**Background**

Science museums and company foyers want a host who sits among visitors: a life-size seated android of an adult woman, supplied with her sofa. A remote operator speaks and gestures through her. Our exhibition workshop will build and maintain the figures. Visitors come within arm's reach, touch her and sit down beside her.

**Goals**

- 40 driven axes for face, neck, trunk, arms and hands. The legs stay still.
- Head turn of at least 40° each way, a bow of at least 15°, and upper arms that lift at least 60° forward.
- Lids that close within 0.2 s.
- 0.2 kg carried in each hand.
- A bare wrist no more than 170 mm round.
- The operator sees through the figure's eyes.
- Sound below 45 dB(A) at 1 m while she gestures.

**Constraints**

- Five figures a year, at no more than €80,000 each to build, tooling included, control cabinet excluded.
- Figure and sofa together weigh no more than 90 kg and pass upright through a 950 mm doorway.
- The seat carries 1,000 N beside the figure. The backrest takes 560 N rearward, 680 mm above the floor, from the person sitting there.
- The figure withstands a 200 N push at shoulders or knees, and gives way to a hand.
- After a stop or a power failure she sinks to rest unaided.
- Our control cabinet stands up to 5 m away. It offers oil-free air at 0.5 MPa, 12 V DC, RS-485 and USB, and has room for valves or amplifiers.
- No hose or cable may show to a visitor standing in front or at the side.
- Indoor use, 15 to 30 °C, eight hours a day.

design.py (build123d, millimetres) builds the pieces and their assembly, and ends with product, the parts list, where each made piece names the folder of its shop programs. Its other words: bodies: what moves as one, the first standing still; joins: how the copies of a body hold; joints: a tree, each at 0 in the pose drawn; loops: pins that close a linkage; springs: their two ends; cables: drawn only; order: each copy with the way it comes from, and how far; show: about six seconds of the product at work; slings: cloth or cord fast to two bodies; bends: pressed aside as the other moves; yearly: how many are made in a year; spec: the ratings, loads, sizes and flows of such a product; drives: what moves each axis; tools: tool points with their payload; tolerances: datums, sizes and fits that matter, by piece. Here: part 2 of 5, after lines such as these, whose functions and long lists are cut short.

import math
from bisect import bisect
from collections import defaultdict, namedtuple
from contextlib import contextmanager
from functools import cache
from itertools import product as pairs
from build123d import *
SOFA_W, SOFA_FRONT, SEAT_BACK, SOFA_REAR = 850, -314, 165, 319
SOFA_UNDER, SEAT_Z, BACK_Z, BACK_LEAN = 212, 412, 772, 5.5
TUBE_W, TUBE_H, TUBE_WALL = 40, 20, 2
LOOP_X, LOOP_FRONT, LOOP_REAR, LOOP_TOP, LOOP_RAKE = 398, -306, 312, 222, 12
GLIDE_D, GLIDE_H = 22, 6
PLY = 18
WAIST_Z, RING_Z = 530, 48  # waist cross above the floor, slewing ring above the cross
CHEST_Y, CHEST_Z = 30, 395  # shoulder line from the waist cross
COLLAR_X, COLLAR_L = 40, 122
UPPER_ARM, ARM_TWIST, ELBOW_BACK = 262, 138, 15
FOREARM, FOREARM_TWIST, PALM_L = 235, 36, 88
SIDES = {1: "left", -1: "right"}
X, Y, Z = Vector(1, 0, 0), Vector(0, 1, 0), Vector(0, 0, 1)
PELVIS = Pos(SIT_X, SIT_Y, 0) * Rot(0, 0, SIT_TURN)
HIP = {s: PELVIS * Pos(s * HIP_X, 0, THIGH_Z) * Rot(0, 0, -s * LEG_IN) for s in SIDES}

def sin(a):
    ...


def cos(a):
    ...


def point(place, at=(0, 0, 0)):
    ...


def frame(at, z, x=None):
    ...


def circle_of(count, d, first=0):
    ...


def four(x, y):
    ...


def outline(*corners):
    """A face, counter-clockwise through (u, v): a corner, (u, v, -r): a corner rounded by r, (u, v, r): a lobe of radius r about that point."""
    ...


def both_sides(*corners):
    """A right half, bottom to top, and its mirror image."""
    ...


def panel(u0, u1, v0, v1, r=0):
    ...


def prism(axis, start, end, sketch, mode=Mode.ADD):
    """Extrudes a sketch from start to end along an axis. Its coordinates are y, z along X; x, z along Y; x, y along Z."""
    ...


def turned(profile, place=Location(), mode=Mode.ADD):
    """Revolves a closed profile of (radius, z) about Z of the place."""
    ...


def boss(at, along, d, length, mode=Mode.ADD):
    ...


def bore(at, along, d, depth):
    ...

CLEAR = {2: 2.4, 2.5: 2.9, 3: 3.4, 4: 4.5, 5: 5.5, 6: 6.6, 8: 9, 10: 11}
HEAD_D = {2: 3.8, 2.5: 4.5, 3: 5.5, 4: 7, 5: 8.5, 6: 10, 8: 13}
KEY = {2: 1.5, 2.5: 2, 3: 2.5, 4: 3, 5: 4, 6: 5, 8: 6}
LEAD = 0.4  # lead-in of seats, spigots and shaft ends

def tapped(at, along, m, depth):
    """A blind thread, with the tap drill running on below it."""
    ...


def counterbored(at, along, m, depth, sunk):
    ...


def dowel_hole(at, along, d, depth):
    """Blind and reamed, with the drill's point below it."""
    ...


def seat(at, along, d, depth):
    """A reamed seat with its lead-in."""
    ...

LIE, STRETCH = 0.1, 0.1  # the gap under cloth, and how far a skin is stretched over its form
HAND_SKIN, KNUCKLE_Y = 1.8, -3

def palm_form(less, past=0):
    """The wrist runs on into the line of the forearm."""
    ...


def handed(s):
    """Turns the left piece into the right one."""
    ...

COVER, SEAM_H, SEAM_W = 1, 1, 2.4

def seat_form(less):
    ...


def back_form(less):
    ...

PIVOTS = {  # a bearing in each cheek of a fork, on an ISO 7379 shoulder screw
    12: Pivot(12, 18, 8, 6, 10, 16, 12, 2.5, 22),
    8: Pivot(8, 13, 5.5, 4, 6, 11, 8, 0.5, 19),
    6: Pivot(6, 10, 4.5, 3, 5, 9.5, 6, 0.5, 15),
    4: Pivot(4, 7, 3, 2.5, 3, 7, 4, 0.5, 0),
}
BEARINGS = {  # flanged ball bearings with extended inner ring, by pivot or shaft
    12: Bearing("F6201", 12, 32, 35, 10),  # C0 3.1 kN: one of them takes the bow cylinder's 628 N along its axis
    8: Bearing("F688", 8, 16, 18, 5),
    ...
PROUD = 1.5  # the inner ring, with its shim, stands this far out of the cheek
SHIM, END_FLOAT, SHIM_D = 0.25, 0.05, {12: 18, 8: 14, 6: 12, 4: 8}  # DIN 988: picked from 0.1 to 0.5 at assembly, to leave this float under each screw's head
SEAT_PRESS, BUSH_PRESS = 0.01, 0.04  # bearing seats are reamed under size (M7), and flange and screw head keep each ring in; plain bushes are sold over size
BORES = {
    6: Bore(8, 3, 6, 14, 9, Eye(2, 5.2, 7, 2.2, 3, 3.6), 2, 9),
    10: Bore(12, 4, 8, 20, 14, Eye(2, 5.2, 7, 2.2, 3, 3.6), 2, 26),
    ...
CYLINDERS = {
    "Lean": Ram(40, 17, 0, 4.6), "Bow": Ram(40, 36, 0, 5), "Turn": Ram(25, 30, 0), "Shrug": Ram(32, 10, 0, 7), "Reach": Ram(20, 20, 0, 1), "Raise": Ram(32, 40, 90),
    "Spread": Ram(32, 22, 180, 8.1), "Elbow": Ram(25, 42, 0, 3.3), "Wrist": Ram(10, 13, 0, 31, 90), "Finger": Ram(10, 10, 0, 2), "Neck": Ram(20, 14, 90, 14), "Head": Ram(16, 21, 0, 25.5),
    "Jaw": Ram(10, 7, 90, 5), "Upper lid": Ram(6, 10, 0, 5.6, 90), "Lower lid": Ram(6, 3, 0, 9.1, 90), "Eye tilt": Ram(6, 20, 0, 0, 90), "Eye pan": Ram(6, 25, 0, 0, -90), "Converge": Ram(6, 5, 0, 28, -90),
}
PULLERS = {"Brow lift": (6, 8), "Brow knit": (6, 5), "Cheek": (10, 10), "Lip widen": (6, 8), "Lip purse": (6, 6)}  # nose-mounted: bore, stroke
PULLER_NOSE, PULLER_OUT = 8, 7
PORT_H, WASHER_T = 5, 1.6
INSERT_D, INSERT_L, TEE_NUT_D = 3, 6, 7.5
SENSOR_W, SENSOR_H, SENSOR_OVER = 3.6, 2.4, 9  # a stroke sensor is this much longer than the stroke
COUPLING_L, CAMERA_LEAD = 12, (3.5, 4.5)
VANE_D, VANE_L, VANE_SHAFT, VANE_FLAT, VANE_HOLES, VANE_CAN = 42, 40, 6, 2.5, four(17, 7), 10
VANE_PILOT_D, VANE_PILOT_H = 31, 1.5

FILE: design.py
BREATH_BORE, BREATH_STROKE, BREATH_D, BREATH_BODY, BREATH_HOLES = 25, 6, 32, 36, ((0, 10), (0, -10))
BREATH_PISTON_Z, BREATH_PISTON_T = 14, 8
RING_POT_TAB = 22
RING_OD, RING_ID, RING_H, RING_SPLIT = 95, 35, 15, 66  # THK RU66
RING_OUTER_HOLES, RING_INNER_HOLES = circle_of(8, 83, 22.5), circle_of(8, 45, 22.5)


def hexagon(key, start, end, mode=Mode.SUBTRACT):
    prism("Z", start, end, outline(*circle_of(6, key / cos(30))), mode)


def sleeve(inside, outside, start, end, place=Location(), mode=Mode.ADD):
    turned([(inside / 2, start), (outside / 2, start), (outside / 2, end), (inside / 2, end)], place, mode)


@cache
def make_screw(m, length):
    """ISO 4762."""
    with BuildPart() as part:
        turned([(0, -length), (0.38 * m, -length), (m / 2, 0.12 * m - length), (m / 2, 0), (HEAD_D[m] / 2, 0), (HEAD_D[m] / 2, 0.9 * m), (HEAD_D[m] / 2 - 0.1 * m, m), (0, m)])
        hexagon(KEY[m], 0.45 * m, m)
    return part.part


@cache
def make_tapping_screw(d, length):
    head, high = {2.2: (4.2, 1.8), 2.9: (5.5, 2.4)}[d]
    with BuildPart() as part:
        turned([(0, -length), (0.1 * d, -length), (d / 2, 0.8 * d - length), (d / 2, 0), (head / 2, 0), (head / 2, 0.55 * high), (head / 3, high), (0, high)])
        for u, v in ((0.27 * head, 0.3), (0.3, 0.27 * head)):
            prism("Z", 0.45 * high, high, panel(-u, u, -v, v), Mode.SUBTRACT)
    return part.part


@cache
def make_set_screw(m, length):
    with BuildPart() as part:
        turned([(0, -length), (0.38 * m, -length), (m / 2, 0.12 * m - length), (m / 2, 0), (0, 0)])
        hexagon(m / 2, -0.65 * m, 0)
    return part.part


@cache
def make_nut(m, thin=False):
    key, high = {6: (10, 5.2), 8: (13, 6.8)}[m]
    with BuildPart() as part:
        hexagon(key, 0, {6: 3.2, 8: 4}[m] if thin else high, Mode.ADD)
        bore((0, 0, 0), Z, m, high)
    return part.part


@cache
def make_washer(m):
    with BuildPart() as part:
        sleeve(m + 0.4, 2 * m, 0, WASHER_T)
    return part.part


@cache
def make_dowel(d, length):
    with BuildPart() as part:
        turned([(0, 0), (0.4 * d, 0), (d / 2, 0.1 * d), (d / 2, length - 0.1 * d), (0.4 * d, length), (0, length)])
    return part.part


@cache
def make_insert():
    with BuildPart() as part:
        sleeve(2, INSERT_D, -INSERT_L, 0)
    return part.part


@cache
def make_tee_nut():
    with BuildPart() as part:
        sleeve(6, TEE_NUT_D + 0.04, -9, 0)
        sleeve(6, 19, 0, 1.2)
    return part.part


@cache
def make_e_clip():
    with BuildPart() as part:
        sleeve(9, 18.5, 0, 1.1)
        prism("Z", 0, 1.1, panel(-3.8, 3.8, 0, 10), Mode.SUBTRACT)
    return part.part


def seat_d(size):
    return round(BEARINGS[size].od - SEAT_PRESS, 2)


def ring_split(p):
    return p.d + 0.4 * (p.od - p.d)


def race(p, grow):
    """The row of balls, drawn as a rib on the inner ring."""
    return p.d, ring_split(p) + 0.3 * (p.od - p.d) + 2 * grow, 1.5 - p.wide - grow, -0.5 + grow


@cache
def make_outer_ring(size):
    p = BEARINGS[size]
    with BuildPart() as part:
        sleeve(ring_split(p) + 0.1, p.od, 1 - p.wide, 0)
        sleeve(ring_split(p) + 0.1, p.flange, 0, 1)
        sleeve(*race(p, 0.02), mode=Mode.SUBTRACT)
    return part.part


@cache
def make_inner_ring(size):
    p = BEARINGS[size]
    with BuildPart() as part:
        sleeve(p.d, ring_split(p), 0.5 - p.wide, PROUD - (SHIM + END_FLOAT if size in PIVOTS else 0))
        sleeve(*race(p, 0))
    return part.part


@cache
def make_shim(size):
    with BuildPart() as part:
        sleeve(size + 0.05, SHIM_D[size], PROUD - SHIM, PROUD)
    return part.part


@cache
def make_shoulder_screw(size):
    p = PIVOTS[size]
    foot = -p.cheek - p.gap
    with BuildPart() as part:
        turned([(0, foot - p.thread), (0.38 * p.m, foot - p.thread), (p.m / 2, foot - p.thread + 0.12 * p.m), (p.m / 2, foot), (p.d / 2 - 0.01, foot), (p.d / 2 - 0.01, PROUD), (p.head / 2, PROUD), (p.head / 2, PROUD + p.head_h), (0, PROUD + p.head_h)])
        hexagon(p.key, PROUD + 0.4 * p.head_h, PROUD + p.head_h)
    return part.part


def pot_top(p):
    return PROUD + p.head_h + 7


@cache
def make_pot(size):
    """A potentiometer that stands over the pivot screw's head, on one foot."""
    p = PIVOTS[size]
    with BuildPart() as part:
        prism("Z", pot_top(p) - 6.5, pot_top(p) - 4.5, outline((0, 0, 8), (p.tab, 0, 3.5)))
        boss((0, 0, pot_top(p) - 4.5), Z, 16, 4.5)
        boss((p.tab, 0, 0), Z, 7, pot_top(p) - 6.5)
        bore((p.tab, 0, 0), Z, CLEAR[3], pot_top(p))
        bore((0, 0, 0), Z, 8.1, pot_top(p) - 1.5)
        bore((0, 0, pot_top(p) - 3.7), Z, 12.1, 2.2)
    return part.part


@cache
def make_pot_shaft(size):
    p = PIVOTS[size]
    with BuildPart() as part:
        hexagon(p.key - 0.04, pot_top(p) - 9.4, pot_top(p) - 6.5, Mode.ADD)
        boss((0, 0, pot_top(p) - 6.5), Z, 8, 4.9)
        boss((0, 0, pot_top(p) - 3.6), Z, 12, 2)  # the wiper's disc
    return part.part


def pot_screw(size):
    return {12: 20, 8: 16, 6: 14}[size]


def ports_of(b, length):
    """Heights of the two tube fittings over the barrel's rear face."""
    return 0.2 * b.dead, length - 0.2 * b.dead


def port_reach(b):
    return b.od / 2 + PORT_H * b.port / 4


def barrel_body(bore_d, stroke, start, angle):
    b, length = BORES[bore_d], BORES[bore_d].dead + stroke
    edge = 0.04 * b.od
    turned([(0, start), (b.od / 2 - edge, start), (b.od / 2, start + edge), (b.od / 2, start + length - edge), (b.od / 2 - edge, start + length), (0, start + length)])
    for z in ports_of(b, length):
        boss((0, 0, start + z), (cos(angle), sin(angle), 0), b.port + 2.4, port_reach(b))
    bore((0, 0, start + 0.35 * b.dead), Z, bore_d, stroke + 0.3 * b.dead)
    bore((0, 0, start + 0.35 * b.dead), Z, b.rod + 0.06, length + PULLER_NOSE)


def piston(bore_d, start, end):
    b = BORES[bore_d]
    boss((0, 0, start), Z, bore_d - 0.06, 0.3 * b.dead)
    boss((0, 0, start), Z, b.rod, end - start)


def rod_eye(e, shank):
    prism("X", -e.wide / 2, e.wide / 2, outline((0, 0, e.od / 2), (0, shank, 0.3 * e.od)))
    add(Rot(0, 90, 0) * Solid.make_sphere(e.ball / 2 + 0.03), mode=Mode.SUBTRACT)


def shortest(c):
    b = BORES[c.bore]
    return b.tail + b.dead + c.stroke + b.nose + c.longer


@cache
def make_cylinder(kind):
    """About its rear eye, with the rod toward +Z."""
    c = CYLINDERS[kind]
    b = BORES[c.bore]
    with BuildPart() as part:
        rod_eye(b.eye, b.tail - 0.1 * b.eye.od)
        barrel_body(c.bore, c.stroke, b.tail, c.ports)
    return part.part


@cache
def make_piston_rod(kind):
    c = CYLINDERS[kind]
    b = BORES[c.bore]
    with BuildPart() as part:
        rod_eye(b.eye, -0.55 * b.eye.od)
        piston(c.bore, b.tail + 0.35 * b.dead - shortest(c), -0.65 * b.eye.od)
    return part.part


@cache
def make_stroke_sensor(od, stroke):
    """It lies along a barrel, on the side of +X, and reads the piston's magnet."""
    half = (stroke + SENSOR_OVER) / 2
    with BuildPart() as part:
        prism("Z", -half, half, panel(0, od / 2 + SENSOR_H, -SENSOR_W / 2, SENSOR_W / 2, 0.5))
        bore((0, 0, -half), Z, od + 0.04, 2 * half)
    return part.part


def make_barrel_sensor(kind):
    return make_stroke_sensor(BORES[CYLINDERS[kind].bore].od, CYLINDERS[kind].stroke)


@cache
def make_ball(kind):
    e = BORES[CYLINDERS[kind].bore].eye
    with BuildPart() as part:
        Sphere(e.ball / 2)
        boss((0, 0, -e.half), Z, e.neck, 2 * e.half)
        bore((0, 0, -e.half), Z, max(e.m + 0.05, 2.3), 2 * e.half)
    return part.part


def nose_thread(kind):
    return {6: 6, 10: 8}[PULLERS[kind][0]]


@cache
def make_puller(kind):
    """About its front face, with the threaded nose toward +Z."""
    bore_d, stroke = PULLERS[kind]
    with BuildPart() as part:
        boss((0, 0, 0), Z, nose_thread(kind), PULLER_NOSE)
        barrel_body(bore_d, stroke, -BORES[bore_d].dead - stroke, 0)
    return part.part


def puller_tip(kind):
    """The brows, cheeks and lips are pulled from rods that stand out; the purse rod pushes, and rests drawn in."""
    return PULLER_NOSE + PULLER_OUT + (0 if kind == "Lip purse" else PULLERS[kind][1])


@cache
def make_puller_rod(kind):
    bore_d, stroke = PULLERS[kind]
    tip = puller_tip(kind)
    with BuildPart() as part:
        piston(bore_d, tip - PULLER_NOSE - PULLER_OUT - stroke - 0.65 * BORES[bore_d].dead, tip)
    return part.part


CLAMP_D, CLAMP_ON, CLAMP_OVER, CLAMP_SCREW, CORD_HOLE, CORD_D = 8, 4, 6, 3, 1.2, 0.3


@cache
def make_cord_clamp(m):
    """Screwed onto the rod's tip. The cords run down its middle, where a set screw on the side of +X presses them onto the flat floor of its hole; their tails come out below it."""
    with BuildPart() as part:
        boss((0, 0, -CLAMP_ON), Z, CLAMP_D, CLAMP_ON + CLAMP_OVER)
        bore((0, 0, 0), -Z, m, CLAMP_ON)
        bore((0, 0, CLAMP_OVER), -Z, CORD_HOLE, CLAMP_OVER - 0.4)
        bore((-CLAMP_D / 2, 0, 1), X, CORD_HOLE, CLAMP_D)
        bore((-CORD_HOLE / 2, 0, CLAMP_OVER - 2.4), X, CLAMP_SCREW, CLAMP_D)
    return part.part


@cache
def make_vane_case():
    """Rotary vane actuator with a potentiometer on its rear shaft."""
    with BuildPart() as part:
        turned([(0, -VANE_L - VANE_CAN), (11, -VANE_L - VANE_CAN), (11, -VANE_L), (VANE_D / 2 - 1, -VANE_L), (VANE_D / 2, 1 - VANE_L), (VANE_D / 2, 0), (0, 0)])
        r = VANE_PILOT_D / 2 - 0.01
        turned([(10, 0), (r, 0), (r, VANE_PILOT_H - LEAD), (r - LEAD, VANE_PILOT_H), (10, VANE_PILOT_H)])
        for s in SIDES:
            boss((s * 16, 0, -VANE_L), -Z, 5.4, 4)
        bore((0, 0, 0), -Z, VANE_SHAFT + 0.06, 8.1)
        for x, y in VANE_HOLES:
            bore((x, y, 0), -Z, 3, 9)
    return part.part


@cache
def make_vane_shaft():
    with BuildPart() as part:
        boss((0, 0, -8), Z, VANE_SHAFT - 0.02, 37)
        prism("Z", 21, 29, panel(VANE_FLAT, 4, -3, 3), Mode.SUBTRACT)
    return part.part


@cache
def make_breath_cylinder():
    with BuildPart() as part:
        boss((0, 0, 0), Z, BREATH_D, BREATH_BODY)
        for z in (7, BREATH_BODY - 6):
            boss((0, 0, z), -Y, 5.4, 21)
        bore((0, 0, BREATH_PISTON_Z), Z, BREATH_BORE, BREATH_PISTON_T + BREATH_STROKE)
        bore((0, 0, BREATH_PISTON_Z), Z, 12.06, BREATH_BODY)
        for x, y in BREATH_HOLES:
            bore((x, y, 0), Z, 4, 10)
    return part.part


@cache
def make_breath_rod():
    with BuildPart() as part:
        boss((0, 0, BREATH_PISTON_Z), Z, BREATH_BORE - 0.06, BREATH_PISTON_T)
        boss((0, 0, BREATH_PISTON_Z), Z, 12, BREATH_BODY)
        bore((0, 0, BREATH_BODY + BREATH_PISTON_Z), -Z, 6, 13)
    return part.part


@cache
def make_guide_bush():
    with BuildPart() as part:
        sleeve(12.03, 14 + BUSH_PRESS, -11, 0)
        sleeve(12.03, 20, 0, 1)
    return part.part


@cache
def make_slewing_outer():
    with BuildPart() as part:
        sleeve(RING_SPLIT + 0.1, RING_OD, 0, RING_H)
        for x, y in RING_OUTER_HOLES:
            counterbored((x, y, RING_H), -Z, 4, RING_H, 4.4)
    return part.part


@cache
def make_slewing_inner():
    with BuildPart() as part:
        sleeve(RING_ID, RING_SPLIT, 0, RING_H)
        for x, y in RING_INNER_HOLES:
            bore((x, y, 0), Z, 4, RING_H)
    return part.part


@cache
def make_ring_pot():
    """A hollow-shaft potentiometer."""
    with BuildPart() as part:
        prism("Z", 0, 2, outline((0, 0, 13), (RING_POT_TAB, 0, 3.5)))
        boss((0, 0, 2), Z, 24, 8)
        bore((0, 0, 0), Z, 15.1, 10)
        bore((RING_POT_TAB, 0, 0), Z, CLEAR[3], 2)
    return part.part


@cache
def make_ring_pot_hub():
    with BuildPart() as part:
        sleeve(12.03, 15, PROUD - PIVOTS[8].cheek, DROP_X - CRANK_X - CRANK_T)
    return part.part


@cache
def make_coupling(d):
    """A round multi-way bulkhead coupling; its thread points up through the plate."""
    with BuildPart() as part:
        turned([(0, -26), (d / 2 + 1, -26), (d / 2 + 1, -4), (d / 2 + 4, -4), (d / 2 + 4, 0), (d / 2, 0), (d / 2, COUPLING_L), (0, COUPLING_L)])
        bore((0, 0, -26), Z, d - 6, 10)
    return part.part


@cache
def make_coupling_nut(d):
    with BuildPart() as part:
        hexagon(d + 6, 0, 4, Mode.ADD)
        bore((0, 0, 0), Z, d, 4)
    return part.part


@cache
def make_tube_plug():
    with BuildPart() as part:
        boss((0, 0, 0), Z, LEG_D, 3)
        boss((0, 0, 0), -Z, LEG_D - 2 * LEG_WALL + 0.04, 10)
    return part.part


@cache
def make_camera():
    with BuildPart() as part:
        boss((0, -7.5, 0), -Y, 3.9, 5)
    return part.part


# ---------------------------------------------------------------- Sofa frame, pole and pelvis

BOARD_Z = LOOP_TOP + PLY
BOARD_X, BOARD_FRONT, BOARD_REAR = 416, -288, 290
RAIL_Y = (LOOP_FRONT + TUBE_W / 2, 210)
BOARD_BOLTS = [(s * LOOP_X, y) for s in SIDES for y in (-235, -40, 140)]
STAY_X, STAY_W, STAY_T, STAY_FOOT, STAY_UP, STAY_R, STAY_Y = 280, 50, 10, 104, 330, 15, 270
STAY_FOOT_HOLES, STAY_UP_HOLES = (-30, -90), (120, 300)
STRAP_W, STRAP_L, STRAP_T = 40, 84, 8  # clamps each stay to the rear rail, so that the plywood is only squeezed
BACK_BOARD_X, BACK_BOARD_LOW, BACK_BOARD_H = 400, 30, 440
SEAT_PLATE, SEAT_PLATE_T, SEAT_BOLTS = 200, 8, four(80, 80)
POLE_D, POLE_WALL, FLANGE_D, FLANGE_T, FLANGE_HOLES = 40, 3, 84, 10, four(22, 20)
PELVIS_Z, PELVIS_T = 422, 8
HOSE_Y, HOSE_D = 76, 64
BULKHEAD_Y, BULKHEAD_T, BULKHEAD_BOLTS = 146, 3, four(118, 26)
COUPLING_D, COUPLING_X = 30, (-88, -44, 0, 44, 88)
STAY_LEAN = Pos(0, STAY_Y, BOARD_Z) * Rot(-BACK_LEAN, 0, 0)
LOOP_TOP_REAR = LOOP_REAR - (LOOP_TOP - GLIDE_H) * math.tan(math.radians(LOOP_RAKE))
LOOP_CORNERS = [(LOOP_FRONT, GLIDE_H), (LOOP_REAR, GLIDE_H), (LOOP_TOP_REAR, LOOP_TOP), (LOOP_FRONT, LOOP_TOP)]  # outside, y and z
LOOP_MEMBERS = ("Loop runner", "Loop rear post", "Loop top", "Loop front post")


def loop_member(k):
    """Place, outside length and the mitres at both ends of one side of a leg loop."""
    before, a, b, after = (Vector(0, *LOOP_CORNERS[(k + n) % 4]) for n in (-1, 0, 1, 2))
    along = (b - a).normalized()
    return frame(a + X.cross(along) * TUBE_H / 2, X, along), (b - a).length, (a - before).get_angle(along) / 2, along.get_angle(after - b) / 2


def box_tube(start, end):
    prism("X", start, end, panel(-TUBE_H / 2, TUBE_H / 2, -TUBE_W / 2, TUBE_W / 2, 3))
    prism("X", start, end, panel(TUBE_WALL - TUBE_H / 2, TUBE_H / 2 - TUBE_WALL, TUBE_WALL - TUBE_W / 2, TUBE_W / 2 - TUBE_WALL, 1), Mode.SUBTRACT)


@cache
def make_loop_member(k):
    _, length, first, last = loop_member(k)
    with BuildPart() as part:
        box_tube(0, length)
        inset = [TUBE_H * math.tan(math.radians(m)) for m in (first, last)]
        prism("Z", -TUBE_W, TUBE_W, outline((0, -TUBE_H / 2), (length, -TUBE_H / 2), (length - inset[1], TUBE_H / 2), (inset[0], TUBE_H / 2)), Mode.INTERSECT)
        for _, y in BOARD_BOLTS[:3] if LOOP_MEMBERS[k] == "Loop top" else ():
            for s, d in ((-1, CLEAR[8]), (1, HEAD_D[8] + 1)):  # the bolt's head goes inside the tube; the holes' edges are broken
                seat((LOOP_TOP_REAR - y, s * TUBE_H / 2, 0), -Y * s, d, TUBE_H / 2)
    return part.part


@cache
def make_glide():
    with BuildPart() as part:
        turned([(0, -GLIDE_H), (GLIDE_D / 2 - 2, -GLIDE_H), (GLIDE_D / 2, 2 - GLIDE_H), (GLIDE_D / 2, 0), (0, 0)])
    return part.part


@cache
def make_sofa_rail():
    with BuildPart() as part:
        box_tube(TUBE_W / 2 - LOOP_X, LOOP_X - TUBE_W / 2)
    return part.part


def on_board(spots, dy=0):
    return [tuple(point(PELVIS, (x, y + dy, 0)))[:2] for x, y in spots]


def board_holes():
    return BOARD_BOLTS + on_board(SEAT_BOLTS) + [(s * STAY_X, STAY_Y + y) for s in SIDES for y in STAY_FOOT_HOLES]


@cache
def make_seat_board():
    with BuildPart() as part:
        prism("Z", 0, PLY, panel(-BOARD_X, BOARD_X, BOARD_FRONT, BOARD_REAR, 10))
        for x, y in board_holes():
            bore((x, y, 0), Z, CLEAR[8], PLY)
        for x, y in on_board(BULKHEAD_BOLTS, BULKHEAD_Y):
            bore((x, y, 0), Z, TEE_NUT_D, PLY)
        prism("Z", 0, PLY, PELVIS * panel(-110, 110, BULKHEAD_Y - 24, BULKHEAD_Y + 24, 12), Mode.SUBTRACT)
    return part.part


@cache
def make_back_board():
    with BuildPart() as part:
        prism("Z", 0, PLY, panel(-BACK_BOARD_X, BACK_BOARD_X, BACK_BOARD_LOW, BACK_BOARD_LOW + BACK_BOARD_H, 10))
        for x, y in pairs((STAY_X, -STAY_X), STAY_UP_HOLES):
            bore((x, y, 0), Z, CLEAR[8], PLY)
    return part.part


@cache
def make_back_stay():
    """Flat bar, bent up; the origin is the outside corner."""
    up, back, shift = Vector(sin(BACK_LEAN), cos(BACK_LEAN)), Vector(cos(BACK_LEAN), -sin(BACK_LEAN)), STAY_T * math.tan(math.radians(45 - BACK_LEAN / 2))
    with BuildPart() as part:
        prism("X", -STAY_W / 2, STAY_W / 2, outline((-STAY_FOOT, 0), (0, 0, -STAY_R - STAY_T), tuple(up * STAY_UP)[:2], tuple(up * STAY_UP - back * STAY_T)[:2], (-shift, STAY_T, -STAY_R), (-STAY_FOOT, STAY_T)))
        for y in STAY_FOOT_HOLES:
            bore((0, y, 0), Z, CLEAR[8], STAY_T)
        for h in STAY_UP_HOLES:
            bore((0, up.X * h, up.Y * h), (0, -back.X, -back.Y), CLEAR[8], STAY_T)
    return part.part


@cache
def make_stay_strap():
    with BuildPart() as part:
        prism("Z", 0, STRAP_T, panel(-STRAP_W / 2, STRAP_W / 2, -STRAP_L / 2, STRAP_L / 2, 5))
        for y in STAY_FOOT_HOLES:
            bore((0, STAY_Y + y - RAIL_Y[1], 0), Z, CLEAR[8], STRAP_T)
    return part.part


SEAT_CORES = [*pairs((-335, -205, 250, 360), (-225, -80, 70)), *pairs((-70, 70), (-235,))]  # hollows in the foam
PLATE_ROOM_H = 76  # over the seat plate and the couplings


def pole_way():
    return PELVIS * outline((0, 0, FLANGE_D / 2 + 2), (0, HOSE_Y, HOSE_D / 2 + 8))


def loop_ways(front, rear):
    for s in SIDES:
        prism("Z", 0, LOOP_TOP + 1, panel(s * LOOP_X - 21, s * LOOP_X + 21, front, rear), Mode.SUBTRACT)


@cache
def make_seat_pad():
    with BuildPart() as part:
        add(seat_form(COVER))
        prism("Z", 0, BOARD_Z, panel(-BOARD_X - 1, BOARD_X + 1, BOARD_FRONT - 1, SEAT_BACK), Mode.SUBTRACT)
        loop_ways(LOOP_FRONT - 1, SEAT_BACK)
        prism("Z", 0, LOOP_TOP + 1, panel(-SOFA_W / 2, SOFA_W / 2, SOFA_FRONT, BOARD_FRONT), Mode.SUBTRACT)  # for the front rail
        for x, y in BOARD_BOLTS:
            bore((x, y, BOARD_Z), Z, 22, 14)
        for x, y in SEAT_CORES:
            bore((x, y, BOARD_Z), Z, 56 if x > 300 else 80, 100)
        prism("Z", BOARD_Z, BOARD_Z + PLATE_ROOM_H, PELVIS * outline(*both_sides((104, -104, -10), (104, 60), (130, 60, -10), (130, BULKHEAD_Y + 38, -10))), Mode.SUBTRACT)
        prism("Z", BOARD_Z, SEAT_Z, pole_way(), Mode.SUBTRACT)
    return part.part


@cache
def make_back_pad():
    with BuildPart() as part:
        add(back_form(COVER))
        extrude(STAY_LEAN * Pos(0, 0, -80) * panel(-BACK_BOARD_X - 0.2, BACK_BOARD_X + 0.2, -0.1, PLY + 0.1), BACK_BOARD_LOW + BACK_BOARD_H + 80, mode=Mode.SUBTRACT)
        for s in SIDES:
            extrude(STAY_LEAN * Pos(s * STAY_X, 0, -80) * panel(-STAY_W / 2 - 2, STAY_W / 2 + 2, -20, 32, 3), STAY_UP + 82, mode=Mode.SUBTRACT)
        extrude(STAY_LEAN * Pos(0, 0, -80) * panel(-LOOP_X - 21, LOOP_X + 21, -130, 36), 98, mode=Mode.SUBTRACT)
    return part.part


def side_seams(form, inset):
    """The welts round a cover's two side panels."""
    for s in SIDES:
        add(form(-SEAM_H) & region(s * (SOFA_W / 2 - inset), s * (SOFA_W / 2 - inset + SEAM_W), -400, SEAT_BACK if form is seat_form else 500, SOFA_UNDER, 900))


@cache
def make_seat_cover():
    with BuildPart() as part:
        add(seat_form(0))
        side_seams(seat_form, 8)
        add(seat_form(COVER), mode=Mode.SUBTRACT)
        prism("Z", 0, BOARD_Z + 100, panel(COVER - SOFA_W / 2, SOFA_W / 2 - COVER, SEAT_BACK - 2, SEAT_BACK), Mode.SUBTRACT)
        prism("Z", BOARD_Z, SEAT_Z, pole_way(), Mode.SUBTRACT)
    return part.part


@cache
def make_back_cover():
    with BuildPart() as part:
        add(back_form(0))
        side_seams(back_form, 6)
        add(back_form(COVER), mode=Mode.SUBTRACT)
        prism("Z", 0, BOARD_Z + 40, panel(-LOOP_X - 21, LOOP_X + 21, SEAT_BACK - 1, SEAT_BACK + 20), Mode.SUBTRACT)
    return part.part


@cache
def make_seat_plate():
    half = SEAT_PLATE / 2
    with BuildPart() as part:
        prism("Z", 0, SEAT_PLATE_T, panel(-half, half, -half, half, 10))
        bore((0, 0, 0), Z, 12, SEAT_PLATE_T)
        for x, y in SEAT_BOLTS:
            bore((x, y, 0), Z, CLEAR[8], SEAT_PLATE_T)
    return part.part


POLE_L = PELVIS_Z - PELVIS_T - FLANGE_T - BOARD_Z - SEAT_PLATE_T


@cache
def make_pole():
    with BuildPart() as part:
        sleeve(POLE_D - 2 * POLE_WALL, POLE_D, 0, POLE_L)
    return part.part


@cache
def make_pole_flange():
    with BuildPart() as part:
        sleeve(12, FLANGE_D, 0, FLANGE_T)
        for x, y in FLANGE_HOLES:
            bore((x, y, 0), Z, 6, FLANGE_T)
    return part.part


@cache
def make_bulkhead():
    with BuildPart() as part:
        prism("Z", 0, BULKHEAD_T, panel(-130, 130, -38, 38, 6))
        for x in COUPLING_X:
            bore((x, 0, 0), Z, COUPLING_D + 0.5, BULKHEAD_T)
        for x, y in BULKHEAD_BOLTS:
            bore((x, y, 0), Z, CLEAR[6], BULKHEAD_T)
    return part.part


LEAN_LEVER, BOW_LEVER, ANCHOR_H = 60, 80, 48
LEAN_ANCHOR, BOW_ANCHOR = (-120, 0), (71, -138)
BRACKET_HOLES = ((-34, 10), (-34, -10))
BRACKETS = (Pos(*LEAN_ANCHOR, PELVIS_Z) * Rot(0, 0, -90), Pos(*BOW_ANCHOR, PELVIS_Z))
LEG_BOLTS, THIGH_SCREWS, LEG_START = (-60, -135), (-215, -335), -40
PELVIS_REAR, HIP_SCREW_X = 100, 62


@cache
def make_pelvis_plate():
    with BuildPart() as part:
        prism("Z", -PELVIS_T, 0, outline(*both_sides((116, -162, -14), (140, -30, -40), (140, 60, -30), (95, PELVIS_REAR, -20), (HOSE_D / 2 + 4, PELVIS_REAR, -3), (HOSE_D / 2 + 4, 50, -20))))
        for x, y in FLANGE_HOLES:
            bore((x, y, 0), -Z, CLEAR[6], PELVIS_T)
        spots = [point(b, h) for b in BRACKETS for h in BRACKET_HOLES] + [point(PELVIS.inverse() * HIP[s], (0, y, 0)) for s in SIDES for y in LEG_BOLTS]
        for p in spots:
            bore((p.X, p.Y, 0), -Z, 6, PELVIS_T)
        for x, y in LAP_SCREWS:
            bore((x, y, 0), -Z, 4, PELVIS_T)
        for s in SIDES:
            tapped((s * HIP_SCREW_X, PELVIS_REAR, -PELVIS_T / 2), -Y, 4, 10)
    return part.part


@cache
def make_cylinder_bracket():
    """The cylinder's eye lies over the origin."""
    face = -BORES[40].eye.half
    with BuildPart() as part:
        prism("X", face - 13, face, outline((-16, 0), (16, 0), (16, 12), (0, ANCHOR_H, 9), (-16, 12)))
        prism("Z", 0, 12, panel(face - 32, face - 13, -16, 16))
        bore((face, 0, ANCHOR_H), -X, 8, 13)
        for x, y in BRACKET_HOLES:
            bore((x, y, 0), Z, CLEAR[6], 12)
    return part.part


# ---------------------------------------------------------------- Waist, about the middle of its cross

FORK_IN, FORK_X, FORK_BASE_T, FORK_SCREW_X, BOW_IN, CROSS_HALF, CHEEK_R = 31, 33, 15, 11, 48, 14, 21
DOWEL, DOWEL_IN, FORK_DOWEL_X, CHEEK_DOWELS = 4, 8, 28, four(BOW_IN + 6, 9)  # two dowels locate each cheek
FORK_FOOT = PELVIS_Z - WAIST_Z
RING_PLATE_T, CHEEK_SCREWS = 12, four(BOW_IN + 6, 20)
TABLE_Z, TABLE_T, TABLE_X = RING_Z + RING_H + 2, 12, 40
TURN_CRANK, TURN_ANCHOR, TURN_SPACER = (-25, -40), (88, -30), 8
SPINE_T, SPINE_FOOT_Y = 5, (22, 50)
GUIDE_X, GUIDE_LOW, GUIDE_H, GUIDE_HALF = 28, -215, 60, 16  # in the chest's frame
GUIDE_SCREWS = list(pairs((11, -11), (GUIDE_LOW + 14, GUIDE_LOW + GUIDE_H - 14)))
BOARD_SCREWS, BOARD_W, BOARD_H, BOARD_T, BOARD_GAP = four(GUIDE_X, 24), 78, 84, 1.6, 6
BOARD_AT = Pos(0, CHEST_Y, CHEST_Z) * frame((0, GUIDE_HALF + BOARD_GAP, GUIDE_LOW + GUIDE_H / 2), Y, -X)
HEADERS, HEADER_H = {"signal": (0, -32), "waist": (21, -33), "left arm": (-27, 0), "right arm": (27, 0), "head": (0, 32)}, 6  # JST PH
WAIST_SCREWS = ((36, 122), (36, 158))


def bearing_seat(at, inward, size, depth=None):
    seat(at, inward, seat_d(size), depth or PIVOTS[size].cheek)


def plate_seat(u, v, size):
    """With a lead-in on both faces, as the plate serves either way round."""
    bearing_seat((u, v, 0), Z, size)
    bearing_seat((u, v, PIVOTS[size].cheek), -Z, size, 1)


@cache
def make_fork_base():
    with BuildPart() as part:
        prism("Z", 0, FORK_BASE_T, panel(-FORK_X, FORK_X, -FORK_IN, FORK_IN, 1))
        for x, y in FLANGE_HOLES:
            bore((x, y, 0), Z, CLEAR[6], FORK_BASE_T)
        for x, y in four(FORK_SCREW_X, FORK_IN):
            tapped((x, y, FORK_BASE_T / 2), -Y * y, 6, 15)
        for x, y in four(FORK_DOWEL_X, FORK_IN):
            dowel_hole((x, y, FORK_BASE_T / 2), -Y * y, DOWEL, DOWEL_IN + 1)
    return part.part


@cache
def make_fork_cheek():
    p = PIVOTS[12]
    with BuildPart() as part:
        prism("Z", 0, p.cheek, outline(*both_sides((FORK_X, FORK_FOOT, -1), (FORK_X, FORK_FOOT + FORK_BASE_T), (0, 0, CHEEK_R))))
        bearing_seat((0, 0, p.cheek), -Z, 12)
        bore((0, -LEAN_LEVER, 0), Z, 18, p.cheek)  # way for the key
        bore((0, -p.tab, 0), Z, 3, p.cheek)
        for s in SIDES:
            bore((s * FORK_SCREW_X, FORK_FOOT + FORK_BASE_T / 2, 0), Z, CLEAR[6], p.cheek)
            bore((s * FORK_DOWEL_X, FORK_FOOT + FORK_BASE_T / 2, 0), Z, DOWEL, p.cheek)
    return part.part


@cache
def make_waist_cross():
    p, h, face = PIVOTS[12], CROSS_HALF, BORES[40].eye.half
    x, y = BOW_IN - p.gap, FORK_IN - p.gap
    with BuildPart() as part:
        prism("X", -h, h, outline((-y, -h), (face, -h, -6.5), (face, -LEAN_LEVER - 12), (y, -LEAN_LEVER - 12), (y, h), (-y, h)))
        prism("X", -x, x, panel(-face, face, -h + 3, h - 3, 2))
        bore((0, face, -LEAN_LEVER), Y, 8, y - face)
        for s in SIDES:
            tapped((s * x, 0, 0), -X * s, p.m, p.thread + 2)
            tapped((0, s * y, 0), -Y * s, p.m, p.thread + 2)
    return part.part


@cache
def make_bow_cheek(lever):
    p, top = PIVOTS[12], RING_Z - RING_PLATE_T
    with BuildPart() as part:
        prism("Z", 0, p.cheek, outline((30, top), (-30, top), (-30, top - 16), *([(0, 0, CHEEK_R)] if not lever else [(-CHEEK_R, -12), (0, -BOW_LEVER, 12), (CHEEK_R, -12)]), (30, top - 16)))
        plate_seat(0, 0, 12)
        bore((0, -BOW_LEVER, 0) if lever else (0, p.tab, 0), Z, 8 if lever else 3, p.cheek)
        for _, y in CHEEK_SCREWS[:2]:
            tapped((y, top, p.cheek / 2), -Y, 6, 12)
        for _, y in CHEEK_DOWELS[:2]:
            dowel_hole((y, top, p.cheek / 2), -Y, DOWEL, DOWEL_IN + 1)
    return part.part


@cache
def make_ring_plate():
    with BuildPart() as part:
        prism("Z", -RING_PLATE_T, 0, outline((-30, -50, -20), (40, -50, -20), (*TURN_ANCHOR, 10), (62, 0, -20), (62, 32, -8), (30, 50, -20), (-30, 50, -20), (-62, 32, -8), (-62, -32, -8)))
        bore((0, 0, 0), -Z, RING_SPLIT + 4, 1)
        for x, y, d in (*((*h, 4) for h in RING_OUTER_HOLES), (*TURN_ANCHOR, 6), (0, 0, 5)):
            bore((x, y, 0), -Z, d, RING_PLATE_T)
        for x, y in CHEEK_SCREWS:
            counterbored((x, y, 0), -Z, 6, RING_PLATE_T, 6.2)
        for x, y in CHEEK_DOWELS:
            bore((x, y, 0), -Z, DOWEL, RING_PLATE_T)
    return part.part


@cache
def make_turntable():
    with BuildPart() as part:
        prism("Z", 0, TABLE_T, outline((*TURN_CRANK, 9), (TABLE_X, -26, -14), (TABLE_X, 60, -4), (-TABLE_X, 60, -4), (-TABLE_X, -20, -14)))
        boss((0, 0, 0), -Z, 58, 2)
        boss((0, 0, -2), -Z, RING_ID - 0.04, 3)
        bore((0, 0, -5), Z, 13, TABLE_T + 5)
        bore((*TURN_CRANK, 0), Z, 6, TABLE_T)
        tapped((0, PIVOTS[8].tab, TABLE_T), -Z, 3, 8)
        for x, y in RING_INNER_HOLES:
            counterbored((x, y, TABLE_T), -Z, 4, TABLE_T + 2, 4.5)
        for s, y in pairs(SIDES, SPINE_FOOT_Y):
            tapped((s * TABLE_X, y, TABLE_T / 2), -X * s, 5, 9)
    return part.part


@cache
def make_spine_plate():
    top = CHEST_Z + GUIDE_LOW + GUIDE_H
    with BuildPart() as part:
        prism("Z", 0, SPINE_T, outline((12, TABLE_Z, -3), (60, TABLE_Z, -3), (60, 150, -40), (CHEST_Y + 18, top, -4), (CHEST_Y - 18, top, -4)))
        prism("Z", 0, SPINE_T, outline((36, 94, 9), (36, 104, 9)), Mode.SUBTRACT)
        for y in SPINE_FOOT_Y:
            bore((y, TABLE_Z + TABLE_T / 2, 0), Z, CLEAR[5], SPINE_T)
        for y, z in GUIDE_SCREWS:
            bore((CHEST_Y + y, CHEST_Z + z, 0), Z, CLEAR[4], SPINE_T)
        for y, z in WAIST_SCREWS:
            bore((y, z, 0), Z, 4, SPINE_T)
    return part.part


@cache
def make_guide_block():
    with BuildPart() as part:
        prism("Y", -GUIDE_HALF, GUIDE_HALF, panel(-TABLE_X, TABLE_X, 0, GUIDE_H))
        prism("Y", -GUIDE_HALF, GUIDE_HALF, panel(-16, 16, 10, GUIDE_H - 12, 7), Mode.SUBTRACT)
        for s in SIDES:
            seat((s * GUIDE_X, 0, GUIDE_H), -Z, 14, GUIDE_H)
            seat((s * GUIDE_X, 0, 0), Z, 14, 1)
            for y, z in GUIDE_SCREWS:
                tapped((s * TABLE_X, y, z - GUIDE_LOW), -X * s, 4, 9)
        for x, y in BREATH_HOLES:
            bore((x, y, 0), Z, CLEAR[4], GUIDE_H)
            bore((x, y, 0), Z, 7.5, 10)  # lets the screw's head pass
        for x, z in BOARD_SCREWS:
            tapped((x, GUIDE_HALF, GUIDE_H / 2 + z), -Y, 3, 5.5)
    return part.part


@cache
def make_sensor_board():
    with BuildPart() as part:
        prism("Z", 0, BOARD_T, panel(-BOARD_W / 2, BOARD_W / 2, -BOARD_H / 2, BOARD_H / 2))
        for x, y in BOARD_SCREWS:
            bore((x, y, 0), Z, 3.2, BOARD_T)
    return part.part


SPACER_D, SPACER_EDGE = {3: 6, 4: 8, 5: 10, 6: 12}, 0.3


@cache
def make_spacer(m, length):
    r, e = SPACER_D[m] / 2, SPACER_EDGE
    with BuildPart() as part:
        turned([(CLEAR[m] / 2, 0), (r, 0), (r, length - e), (r - e, length), (CLEAR[m] / 2, length)])
    return part.part


# ---------------------------------------------------------------- Shoulder yoke, about the middle of the shoulder line

YOKE_IN, YOKE_OUT, YOKE_FOOT, YOKE_BLOCK_H = 19, 27, -105, 20
YOKE_SCREWS = [(s * 14, YOKE_FOOT + YOKE_BLOCK_H / 2) for s in SIDES]
YOKE_DOWELS = [(s * 34, YOKE_FOOT + YOKE_BLOCK_H / 2) for s in SIDES]
GUIDE_ROD_D, GUIDE_ROD_L, GUIDE_ROD_IN = 11.98, 130, 10
SPRING_WIRE, SPRING_D, SPRING_COILS, SPRING_FREE = 2, 18, 10, 63
SPRING_FOOT = GUIDE_LOW + GUIDE_H + 1
SPRING_L = YOKE_FOOT - SPRING_FOOT
SHRUG_LEVER, SHRUG_ANCHOR_Z = 38, -90
REACH_LUG, REACH_ANCHOR_X, REACH_Z, REACH_SCREW_X = (66, 58), 14, -16, 4.5
NECK_CHEEK_X, NECK_CHEEK_T, NECK_CHEEK_SCREWS, NECK_CHEEK_DOWELS = 13.5, 8, (8, -54), (1, -47)
NECK_ANCHOR, NECK_LEVER = (-9, -38), (36, 3)
CHEST_SCREWS = ((40, -62), (-40, -62), (0, -74))
BOX_HOLES = four(11.5, 11.5)
CRANK_X, CRANK_T, DROP_X, BOX_X, BOX_END = 27, 10, 55, 63, 89  # from the collar joint
RAISE_LEVER, RAISE_LEVEL, RAISE_ANCHOR = 30, 30, (-26, -132)  # the crank stands level at 30 degrees of lift
RAISE_PIN = (-RAISE_LEVER * cos(RAISE_LEVEL), -RAISE_LEVER * sin(RAISE_LEVEL))
HUB_T, HUB_D, HUB_PITCH, SPIGOT_D, SPIGOT_H = 6, 40, 32, 10, 2
COLLAR_IN, DROP_BORE = 12.5, 24

@cache
def make_guide_rod():
    """Bought: hardened and ground, g6."""
    r = GUIDE_ROD_D / 2
    with BuildPart() as part:
        turned([(0, -GUIDE_ROD_L), (r - 1, -GUIDE_ROD_L), (r, 1 - GUIDE_ROD_L), (r, -0.5), (r - 0.5, 0), (0, 0)])
        bore((0, 0, 0), -Z, 6, 14)
    return part.part


@cache
def make_breath_spring():
    with BuildPart() as part:
        sleeve(SPRING_D - 2 * SPRING_WIRE, SPRING_D, 0, SPRING_L)
    return part.part


@cache
def make_yoke_block():
    with BuildPart() as part:
        prism("Z", 0, YOKE_BLOCK_H, panel(-TABLE_X, TABLE_X, -YOKE_IN, YOKE_IN, 3))
        for x in (-GUIDE_X, 0, GUIDE_X):
            bore((x, 0, 0), Z, CLEAR[6], YOKE_BLOCK_H)
        for s in SIDES:
            seat((s * GUIDE_X, 0, 0), Z, 12, GUIDE_ROD_IN)
            for x, z in YOKE_SCREWS:
                tapped((x, s * YOKE_IN, z - YOKE_FOOT), -Y * s, 5, 10)
            for x, z in YOKE_DOWELS:
                dowel_hole((x, s * YOKE_IN, z - YOKE_FOOT), -Y * s, DOWEL, DOWEL_IN + 1)
    return part.part


@cache
def make_yoke_plate(rear):
    p = PIVOTS[8]
    ear = [(COLLAR_X + SHRUG_LEVER, SHRUG_ANCHOR_Z, 10), (53, -79, -6)] if rear else [(50, -60, -30)]
    notch = [(12.5, 16, -1), (12.5, -21, -4)] if rear else []
    with BuildPart() as part:
        prism("Z", 0, p.cheek, outline(*both_sides((44, YOKE_FOOT, -6), *ear, (COLLAR_X, 0, 14), (24, 16, -10), *notch)))
        if not rear:
            prism("Z", 0, p.cheek, panel(-10, 10, -42, -2, 6), Mode.SUBTRACT)
        for s in SIDES:
            plate_seat(s * COLLAR_X, 0, 8)
            holes = [(s * (NECK_CHEEK_X + NECK_CHEEK_T / 2), z, CLEAR[4]) for z in NECK_CHEEK_SCREWS]
            holes += [(s * (COLLAR_X + SHRUG_LEVER), SHRUG_ANCHOR_Z, 6), (s * REACH_SCREW_X, REACH_Z - 14, 4)] if rear else [(s * COLLAR_X, -p.tab, 3), *((s * (NECK_CHEEK_X + NECK_CHEEK_T / 2), z, DOWEL) for z in NECK_CHEEK_DOWELS)]
            for x, z, d in holes:
                bore((x, z, 0), Z, d, p.cheek)
        for x, z, d in (*((*h, CLEAR[5]) for h in YOKE_SCREWS), *((*h, DOWEL) for h in YOKE_DOWELS), *((*h, 4) for h in CHEST_SCREWS)):
            bore((x, z, 0), Z, d, p.cheek)
    return part.part


@cache
def make_reach_bracket():
    deep = REACH_LUG[1] - YOKE_OUT
    with BuildPart() as part:
        prism("Z", 0, 12, outline((-22, 0), (22, 0), (22, deep + 8, -6), (-22, deep + 8, -6)))
        for s in SIDES:
            bore((s * REACH_ANCHOR_X, deep, 0), Z, 5, 12)
            bore((s * REACH_SCREW_X, 0, 6), Y, CLEAR[4], deep + 8)
    return part.part


@cache
def make_collar_cross():
    y, z = YOKE_IN - PIVOTS[8].gap, COLLAR_IN - PIVOTS[8].gap
    with BuildPart() as part:
        prism("X", -8, 8, outline(*both_sides((9, -z), (9, -8, -2.5), (y, -8), (y, 8), (9, 8, -2.5), (9, z))))
        bore((0, -y, 0), Y, 6, 2 * y)
        bore((0, 0, -z), Z, 6, 2 * z)
    return part.part


@cache
def make_collar_link():
    """The left one; turned over, it is the right one."""
    p, rear = PIVOTS[8], YOKE_OUT
    out, (lug_x, lug_y) = COLLAR_IN + p.cheek, REACH_LUG
    with BuildPart() as part:
        prism("Z", -out, out, outline((0, 0, 12), (24, -12, -2), (24, 17, -4.5), (BOX_X, 17), (BOX_X, -16), (BOX_END, -16), (BOX_END, rear), (20, rear, -2), (20, 12, -4.5)))
        prism("Y", -20, 30, panel(-20, 14, -COLLAR_IN, COLLAR_IN, 4.5), Mode.SUBTRACT)
        for s in SIDES:
            prism("Z", s * 16, s * out, panel(30, BOX_END + 1, -20, 30), Mode.SUBTRACT)
            bearing_seat((0, 0, s * out), -Z * s, 8)
            tapped((p.tab, 0, s * out), -Z * s, 3, 8)
        prism("Z", -8, 8, outline((lug_x - 16, rear - 2), (BOX_END, rear - 2), (BOX_END, rear), (lug_x + 14, rear, -4.5), (lug_x, lug_y, 8), (lug_x - 10, rear, -4.5), (lug_x - 16, rear)))
        bore((lug_x, lug_y, -8), Z, 5, 16)
        bore((SHRUG_LEVER, 17, 0), Y, 6, rear - 17)
        bearing_seat((BOX_END, 0, 0), -X, "raise", BOX_END - BOX_X)
        for y, z in BOX_HOLES:
            bore((BOX_X, y, z), X, CLEAR[4], BOX_END - BOX_X)
            bore((BOX_END, y, z), -X, 7.5, 4.5)
    return part.part


@cache
def make_drop_plate():
    t = BOX_X - DROP_X
    with BuildPart() as part:
        prism("Z", 0, t, outline((16, 16, -2), (-16, 16, -2), (-16, -17, -2), (-4, -24, -8), (-4, -122, -6), (*RAISE_ANCHOR, 9), (14, -141, -16), (16, -20, -20)))
        bore((0, 0, 0), Z, DROP_BORE, t)
        bore((*RAISE_ANCHOR, 0), Z, 6, t)
        bore((0, -RING_POT_TAB, 0), Z, 3, t)
        for y, z in BOX_HOLES:
            bore((y, z, 0), Z, 4, t)
    return part.part


@cache
def make_raise_crank():
    with BuildPart() as part:
        prism("Z", 0, CRANK_T, outline((0, 0, 11), (*RAISE_PIN, 7)))
        bore((0, 0, 0), Z, 12, CRANK_T)
        bore((*RAISE_PIN, 0), Z, 6, CRANK_T)
        bore((0, -15, CRANK_T / 2), Y, 4, 30)
    return part.part


def hub_profile(d, length, bore_r=0):
    """A flange under z = 0 with its spigot, on a shaft for two bearings."""
    r = 6 - 0.005
    return [(bore_r, SPIGOT_H), (SPIGOT_D / 2 - 0.32, SPIGOT_H), (SPIGOT_D / 2 - 0.02, SPIGOT_H - 0.3), (SPIGOT_D / 2 - 0.02, 0), (d / 2, 0), (d / 2, -HUB_T), (r, -HUB_T), (r, LEAD - length), (r - LEAD, -length), (bore_r, -length)]


RAISE_FACE = BOX_END + PROUD + HUB_T
RAISE_SHAFT_L, RAISE_FLANGE_D = RAISE_FACE - CRANK_X, 42


@cache
def make_raise_shaft():
    with BuildPart() as part:
        turned(hub_profile(RAISE_FLANGE_D, RAISE_SHAFT_L))
        for s in SIDES:
            bore((0, s * HUB_PITCH / 2, 0), -Z, 5, HUB_T)
        bore((0, -7, CRANK_T / 2 - RAISE_SHAFT_L), Y, 4, 14)
    return part.part


# ---------------------------------------------------------------- Arms

SHOULDER_IN, SHOULDER_BASE, SPREAD_PIN, SPREAD_ANCHOR = 12, 9, (28, 6), (26, -118)
HOUSING_X, HOUSING_Y, HOUSING_H, HOUSING_TOP, CHANNEL = 22, 20, 22, -HUB_T - PROUD, 5.5
HOUSING_SCREW_Z, HOUSING_SCREW_Y = HOUSING_TOP - HOUSING_H / 2, 15
CLIP_Z = HOUSING_TOP - HOUSING_H + CHANNEL - PROUD
CLIP_GROOVE, CLIP_WIDTH = 9, 1.15  # for DIN 6799 size 9
HUB_L, SET_SCREW_M, SET_SCREW_L = 29, 4, 16
HUB_RELIEF_D, HUB_RELIEF_L = 6.2, 20  # the vane's shaft fits only at its far end, where the set screw grips it
HOUSING_DOWEL, HOUSING_DOWEL_Z = 3, HOUSING_SCREW_Z + 7
ELBOW_LEVER, ELBOW_LEVEL, ELBOW_ANCHOR = 28, 67, (45, -129)
ELBOW_PIN = (ELBOW_LEVER * cos(ELBOW_LEVEL), ELBOW_LEVER * sin(ELBOW_LEVEL))
UPPER_ARM_MIDDLE, SHOULDER_SHELL_SCREWS, UPPER_SHELL_SCREWS, FOREARM_SHELL_SCREWS = -4.5, (-31, -94), (-174, -192), (-80, -122)
FOREARM_PLATE_T, STEM_SCREWS, STEM_Y = 3, (-144, -160), 7
WRIST_BLOCK, WRIST_IN, WRIST_OUT, WRIST_BALL, WRIST_ANCHOR_Z = 11, 5.7, 8.7, (-11, -5), -146
WRIST_PIN_D = 3.98
FINGER_BALL, FINGER_ANCHOR, FINGER_X = (4.7, -PALM_L - 1.4), (-1, -27), -6


@cache
def make_shoulder_fork():
    p = PIVOTS[8]
    out, foot = SHOULDER_IN + p.cheek, RAISE_FACE - COLLAR_L
    base = [(foot + SHOULDER_BASE + 3, 21), (foot, 21), (foot, -21), (foot + SHOULDER_BASE + 3, -21)]
    with BuildPart() as part:
        prism("Y", -out, out, outline(*base, (0, 0, 12)))
        prism("Y", -out, -SHOULDER_IN, outline(*base, (4, -12.5, -20), (*SPREAD_PIN, 7.5), (4, 13, -20)))
        prism("Z", -25, 25, panel(foot + SHOULDER_BASE, 50, -SHOULDER_IN, SHOULDER_IN), Mode.SUBTRACT)
        seat((foot, 0, 0), X, SPIGOT_D, SHOULDER_BASE)
        bore((SPREAD_PIN[0], -out, SPREAD_PIN[1]), Y, 6, p.cheek)
        for s in SIDES:
            tapped((-p.tab, s * out, 0), -Y * s, 3, 8)
            bearing_seat((0, s * out, 0), -Y * s, 8)
            bore((foot, 0, s * HUB_PITCH / 2), X, CLEAR[5], SHOULDER_BASE)
    return part.part


def hub_foot(z, depth=SPIGOT_H + 0.5):
    """The spigot's seat and the two screw holes for a twist hub under z."""
    seat((0, 0, z), Z, SPIGOT_D, depth)
    for s in SIDES:
        bore((0, s * HUB_PITCH / 2, z), Z, CLEAR[4], 6)


@cache
def make_upper_arm():
    half, foot = SHOULDER_IN - PIVOTS[8].gap, -ARM_TWIST
    lug = 2 * BORES[32].eye.half - SHOULDER_IN
    with BuildPart() as part:
        prism("Y", -half, half, outline((0, 0, 10), (-11, -20, -20), (-11, foot), (16, foot), (16, foot + 6), (2, foot + 6, -4.5), (2, -18, -12)))
        prism("Y", -HUB_D / 2, HUB_D / 2, panel(-11, 16, foot, foot + 6))
        prism("Y", lug, half, outline((0, foot), (16, foot), (*SPREAD_ANCHOR, 8), (2, -108, -4.5), (2, -100), (0, -100)))
        boss((SPREAD_ANCHOR[0], half, SPREAD_ANCHOR[1]), Y, 14, 4)
        bore((SPREAD_ANCHOR[0], lug, SPREAD_ANCHOR[1]), Y, 6, 12)
        bore((0, -half, 0), Y, 6, 2 * half)
        for z in (-42, -62, -82):
            bore((UPPER_ARM_MIDDLE, -half, z), Y, 7, 2 * half)
        for s, z in pairs(SIDES, SHOULDER_SHELL_SCREWS):
            tapped((UPPER_ARM_MIDDLE, s * half, z), -Y * s, 3, 7)
        hub_foot(foot)
    return part.part


@cache
def make_twist_hub():
    with BuildPart() as part:
        turned(hub_profile(HUB_D, HUB_L, VANE_SHAFT / 2))
        sleeve(CLIP_GROOVE, 13, CLIP_Z - CLIP_WIDTH, CLIP_Z, mode=Mode.SUBTRACT)
        turned([(0, -HUB_L), (HUB_RELIEF_D / 2, -HUB_L), (HUB_RELIEF_D / 2, HUB_RELIEF_L - HUB_L), (0, HUB_RELIEF_L - HUB_L + 0.18 * HUB_RELIEF_D)], mode=Mode.SUBTRACT)
        bore((0, 0, -HUB_T / 2), X, SET_SCREW_M, HUB_D)
        for s in SIDES:
            bore((0, s * HUB_PITCH / 2, 0), -Z, 4, HUB_T)
    return part.part


@cache
def make_twist_housing():
    foot = HOUSING_TOP - HOUSING_H
    with BuildPart() as part:
        prism("Z", foot, HOUSING_TOP, panel(-HOUSING_X, HOUSING_X, -HOUSING_Y, HOUSING_Y, 1))
        bore((0, 0, foot), Z, VANE_PILOT_D, CHANNEL)  # register for the vane actuator's pilot
        prism("Z", foot, foot + CHANNEL, panel(-10, 10, -HOUSING_Y, 0), Mode.SUBTRACT)  # way for the clip
        bearing_seat((0, 0, HOUSING_TOP), -Z, "twist", HOUSING_H)
        bearing_seat((0, 0, foot + CHANNEL), Z, "twist", 1)
        for x, y in VANE_HOLES:
            counterbored((x, y, HOUSING_TOP), -Z, 3, HOUSING_H, 3.5)
        for x, y in four(HOUSING_X, HOUSING_SCREW_Y):
            tapped((x, y, HOUSING_SCREW_Z), -X * x, 4, 8)
            dowel_hole((x, y, HOUSING_DOWEL_Z), -X * x, HOUSING_DOWEL, 7)
    return part.part


def housing_holes(z, t, dowels=True):
    for s in SIDES:
        bore((s * HOUSING_SCREW_Y, z + HOUSING_SCREW_Z, 0), Z, CLEAR[4], t)
        if dowels:
            bore((s * HOUSING_SCREW_Y, z + HOUSING_DOWEL_Z, 0), Z, HOUSING_DOWEL, t)


@cache
def make_upper_arm_plate(ear):
    p, top = PIVOTS[6], HOUSING_TOP - ARM_TWIST
    rear = [(32, -170, -20), (*ELBOW_ANCHOR, 7), (30, top, -6)] if ear else [(28, -190, -30), (HOUSING_Y + 2, top, -3)]
    with BuildPart() as part:
        prism("Z", 0, p.cheek, outline((-HOUSING_Y - 1, top, -3), (-HOUSING_Y - 1, -168, -8), (3, -205, -30), (ELBOW_BACK, -UPPER_ARM, 11), *rear))
        plate_seat(ELBOW_BACK, -UPPER_ARM, 6)
        housing_holes(-ARM_TWIST, p.cheek)
        for z in (*UPPER_SHELL_SCREWS, *(() if ear else (p.tab - UPPER_ARM,))):
            bore((ELBOW_BACK, z, 0), Z, 3, p.cheek)
        if ear:
            bore((*ELBOW_ANCHOR, 0), Z, 6, p.cheek)
    return part.part


@cache
def make_elbow_block():
    half, foot, face = HOUSING_X - PIVOTS[6].gap, -FOREARM_TWIST, BORES[25].eye.half
    with BuildPart() as part:
        prism("X", -17, 17, outline((-HUB_D / 2, foot), (HUB_D / 2, foot), (HUB_D / 2, foot + 6), (7, foot + 6, -3.5), (0, 0, 9), (-7, foot + 6, -3.5), (-HUB_D / 2, foot + 6)))
        prism("X", face, 17, outline((0, 0, 9), (*ELBOW_PIN, 7)))
        boss((-half, 0, 0), X, 12, 2 * half)
        bore((face, *ELBOW_PIN), X, 6, 17 - face)
        for s in SIDES:
            tapped((s * half, 0, 0), -X * s, 5, 11)
        hub_foot(foot)
    return part.part


@cache
def make_forearm_plate():
    top = HOUSING_TOP - FOREARM_TWIST
    with BuildPart() as part:
        prism("Z", 0, FOREARM_PLATE_T, outline((-HOUSING_Y, top, -3), (-HOUSING_Y, -66, -8), (-8, -90, -30), (-8, -128, -20), (STEM_Y, STEM_SCREWS[1], 5), (13, -130, -30), (HOUSING_Y, -66, -20), (HOUSING_Y, top, -3)))
        housing_holes(-FOREARM_TWIST, FOREARM_PLATE_T, dowels=False)
        for y, z, d in (*((STEM_Y, z, CLEAR[3]) for z in STEM_SCREWS), *((0, z, 3) for z in FOREARM_SHELL_SCREWS)):
            bore((y, z, 0), Z, d, FOREARM_PLATE_T)
    return part.part


@cache
def make_wrist_stem():
    y, wrist = WRIST_BALL[0], -FOREARM
    with BuildPart() as part:
        prism("X", -WRIST_OUT, WRIST_OUT, outline((STEM_Y + 4, -139), (y, WRIST_ANCHOR_Z, 4), (-3, -152, -3.5), (-3, wrist + 20, -10), (0, wrist, 4), (5, -205, -30), (STEM_Y + 4, -166)))
        prism("X", -HOUSING_X, HOUSING_X, panel(STEM_Y - 4, STEM_Y + 4, -166, -140.5))
        prism("Y", -10, 10, panel(-WRIST_IN, WRIST_IN, wrist - 10, wrist + 10, 2.5), Mode.SUBTRACT)
        bore((-WRIST_OUT, 0, wrist), X, 4.05, 2 * WRIST_OUT)
        for s in SIDES:
            tapped((s * WRIST_OUT, y, WRIST_ANCHOR_Z), -X * s, 2, 5)
            for z in STEM_SCREWS:
                tapped((s * HOUSING_X, STEM_Y, z), -X * s, 3, 8)
    return part.part


@cache
def make_wrist_block():
    h = WRIST_BLOCK / 2
    with BuildPart() as part:
        prism("Z", -4, 4, panel(-h, h, -h, h, 1))
        bore((-h, 0, 0), X, 4, 2 * h)
        bore((0, -h, 0), Y, 2, 2 * h)
    return part.part


@cache
def make_wrist_pin():
    r = WRIST_PIN_D / 2
    with BuildPart() as part:
        turned([(0, -WRIST_OUT), (r, -WRIST_OUT), (r, WRIST_OUT - 0.3), (r - 0.3, WRIST_OUT), (0, WRIST_OUT)])
        bore((0, -2, 0), Y, 2, 4)
    return part.part


def pilot(at, along, d, depth):
    """For a thread-forming screw."""
    bore(at, along, {2.2: 1.75, 2.9: 2.3}[d], depth)


KNUCKLE_LUGS, LEVER_T, INSERT_LOBE = (-18.6, 18.6), 6, 3.5  # nylon levers take 6 mm of their screw or insert


@cache
def make_palm(s):
    y, z = WRIST_BALL
    with BuildPart() as part:
        add(palm_form(HAND_SKIN - STRETCH))
        prism("Z", -PALM_L + 12, -14, panel(-50, 50, -30, 30), Mode.INTERSECT)
        prism("Z", -15, -10, panel(-WRIST_OUT, WRIST_OUT, -13.5, 9))
        prism("Y", -14, -WRIST_IN, outline((-WRIST_OUT, -11), (WRIST_OUT, -11), (WRIST_OUT, -2.5), (0, 0, 3.6), (-WRIST_OUT, -2.5)))
        prism("Y", WRIST_IN, 9, outline((-6, -11), (6, -11), (0, 0, 3.6)))
        bore((0, -20, 0), Y, 2.2, 40)
        prism("X", -WRIST_OUT, WRIST_OUT, outline((y, z, INSERT_LOBE), (y + 1, -12, INSERT_LOBE)))
        for side in SIDES:
            bore((side * WRIST_OUT, y, z), -X * side, INSERT_D, INSERT_L + 1)
        for x in KNUCKLE_LUGS:
            prism("X", x - 2.5, x + 2.5, outline((KNUCKLE_Y, -PALM_L, 3.6), (4, -PALM_L + 13), (-8, -PALM_L + 13)))
        prism("Y", -30, 30, outline((FINGER_X - 3, -20), (FINGER_X - 3, -32), (FINGER_X - 7.5, -32), (FINGER_X - 7.5, -PALM_L + 10), (13, -PALM_L + 10), (13, -20, -3)), Mode.SUBTRACT)
        bore((FINGER_X - 3, *FINGER_ANCHOR), -X, INSERT_D, INSERT_L + 1)
        bore((0, *FINGER_ANCHOR), X, 6, 40)  # way for the driver
        bore((7, 5, -10), -Z, 5.5, 15)  # way for the tubes
        bore((-50, KNUCKLE_Y, -PALM_L), X, 3.1, 100)
        prism("Y", -30, 30, outline((-50, -70), (-30, -70), (-17, -42), (-17, -22), (-50, -22)), Mode.SUBTRACT)
        handed(s)
    return part.part


def bones(rows):
    """A knuckle at each joint but the first, and a tapered bone from each to the next."""
    joints = [(Vector(r[:3]), min(r[3:]) - HAND_SKIN - 0.4) for r in rows]
    for (a, ra), (b, rb) in zip(joints, joints[1:]):
        turned([(0, 0), (ra - 0.7, 0), (rb - 0.7, (b - a).length), (0, (b - a).length)], frame(a, b - a))
    for at, r in joints[1:]:
        add(Pos(at) * Solid.make_sphere(r))
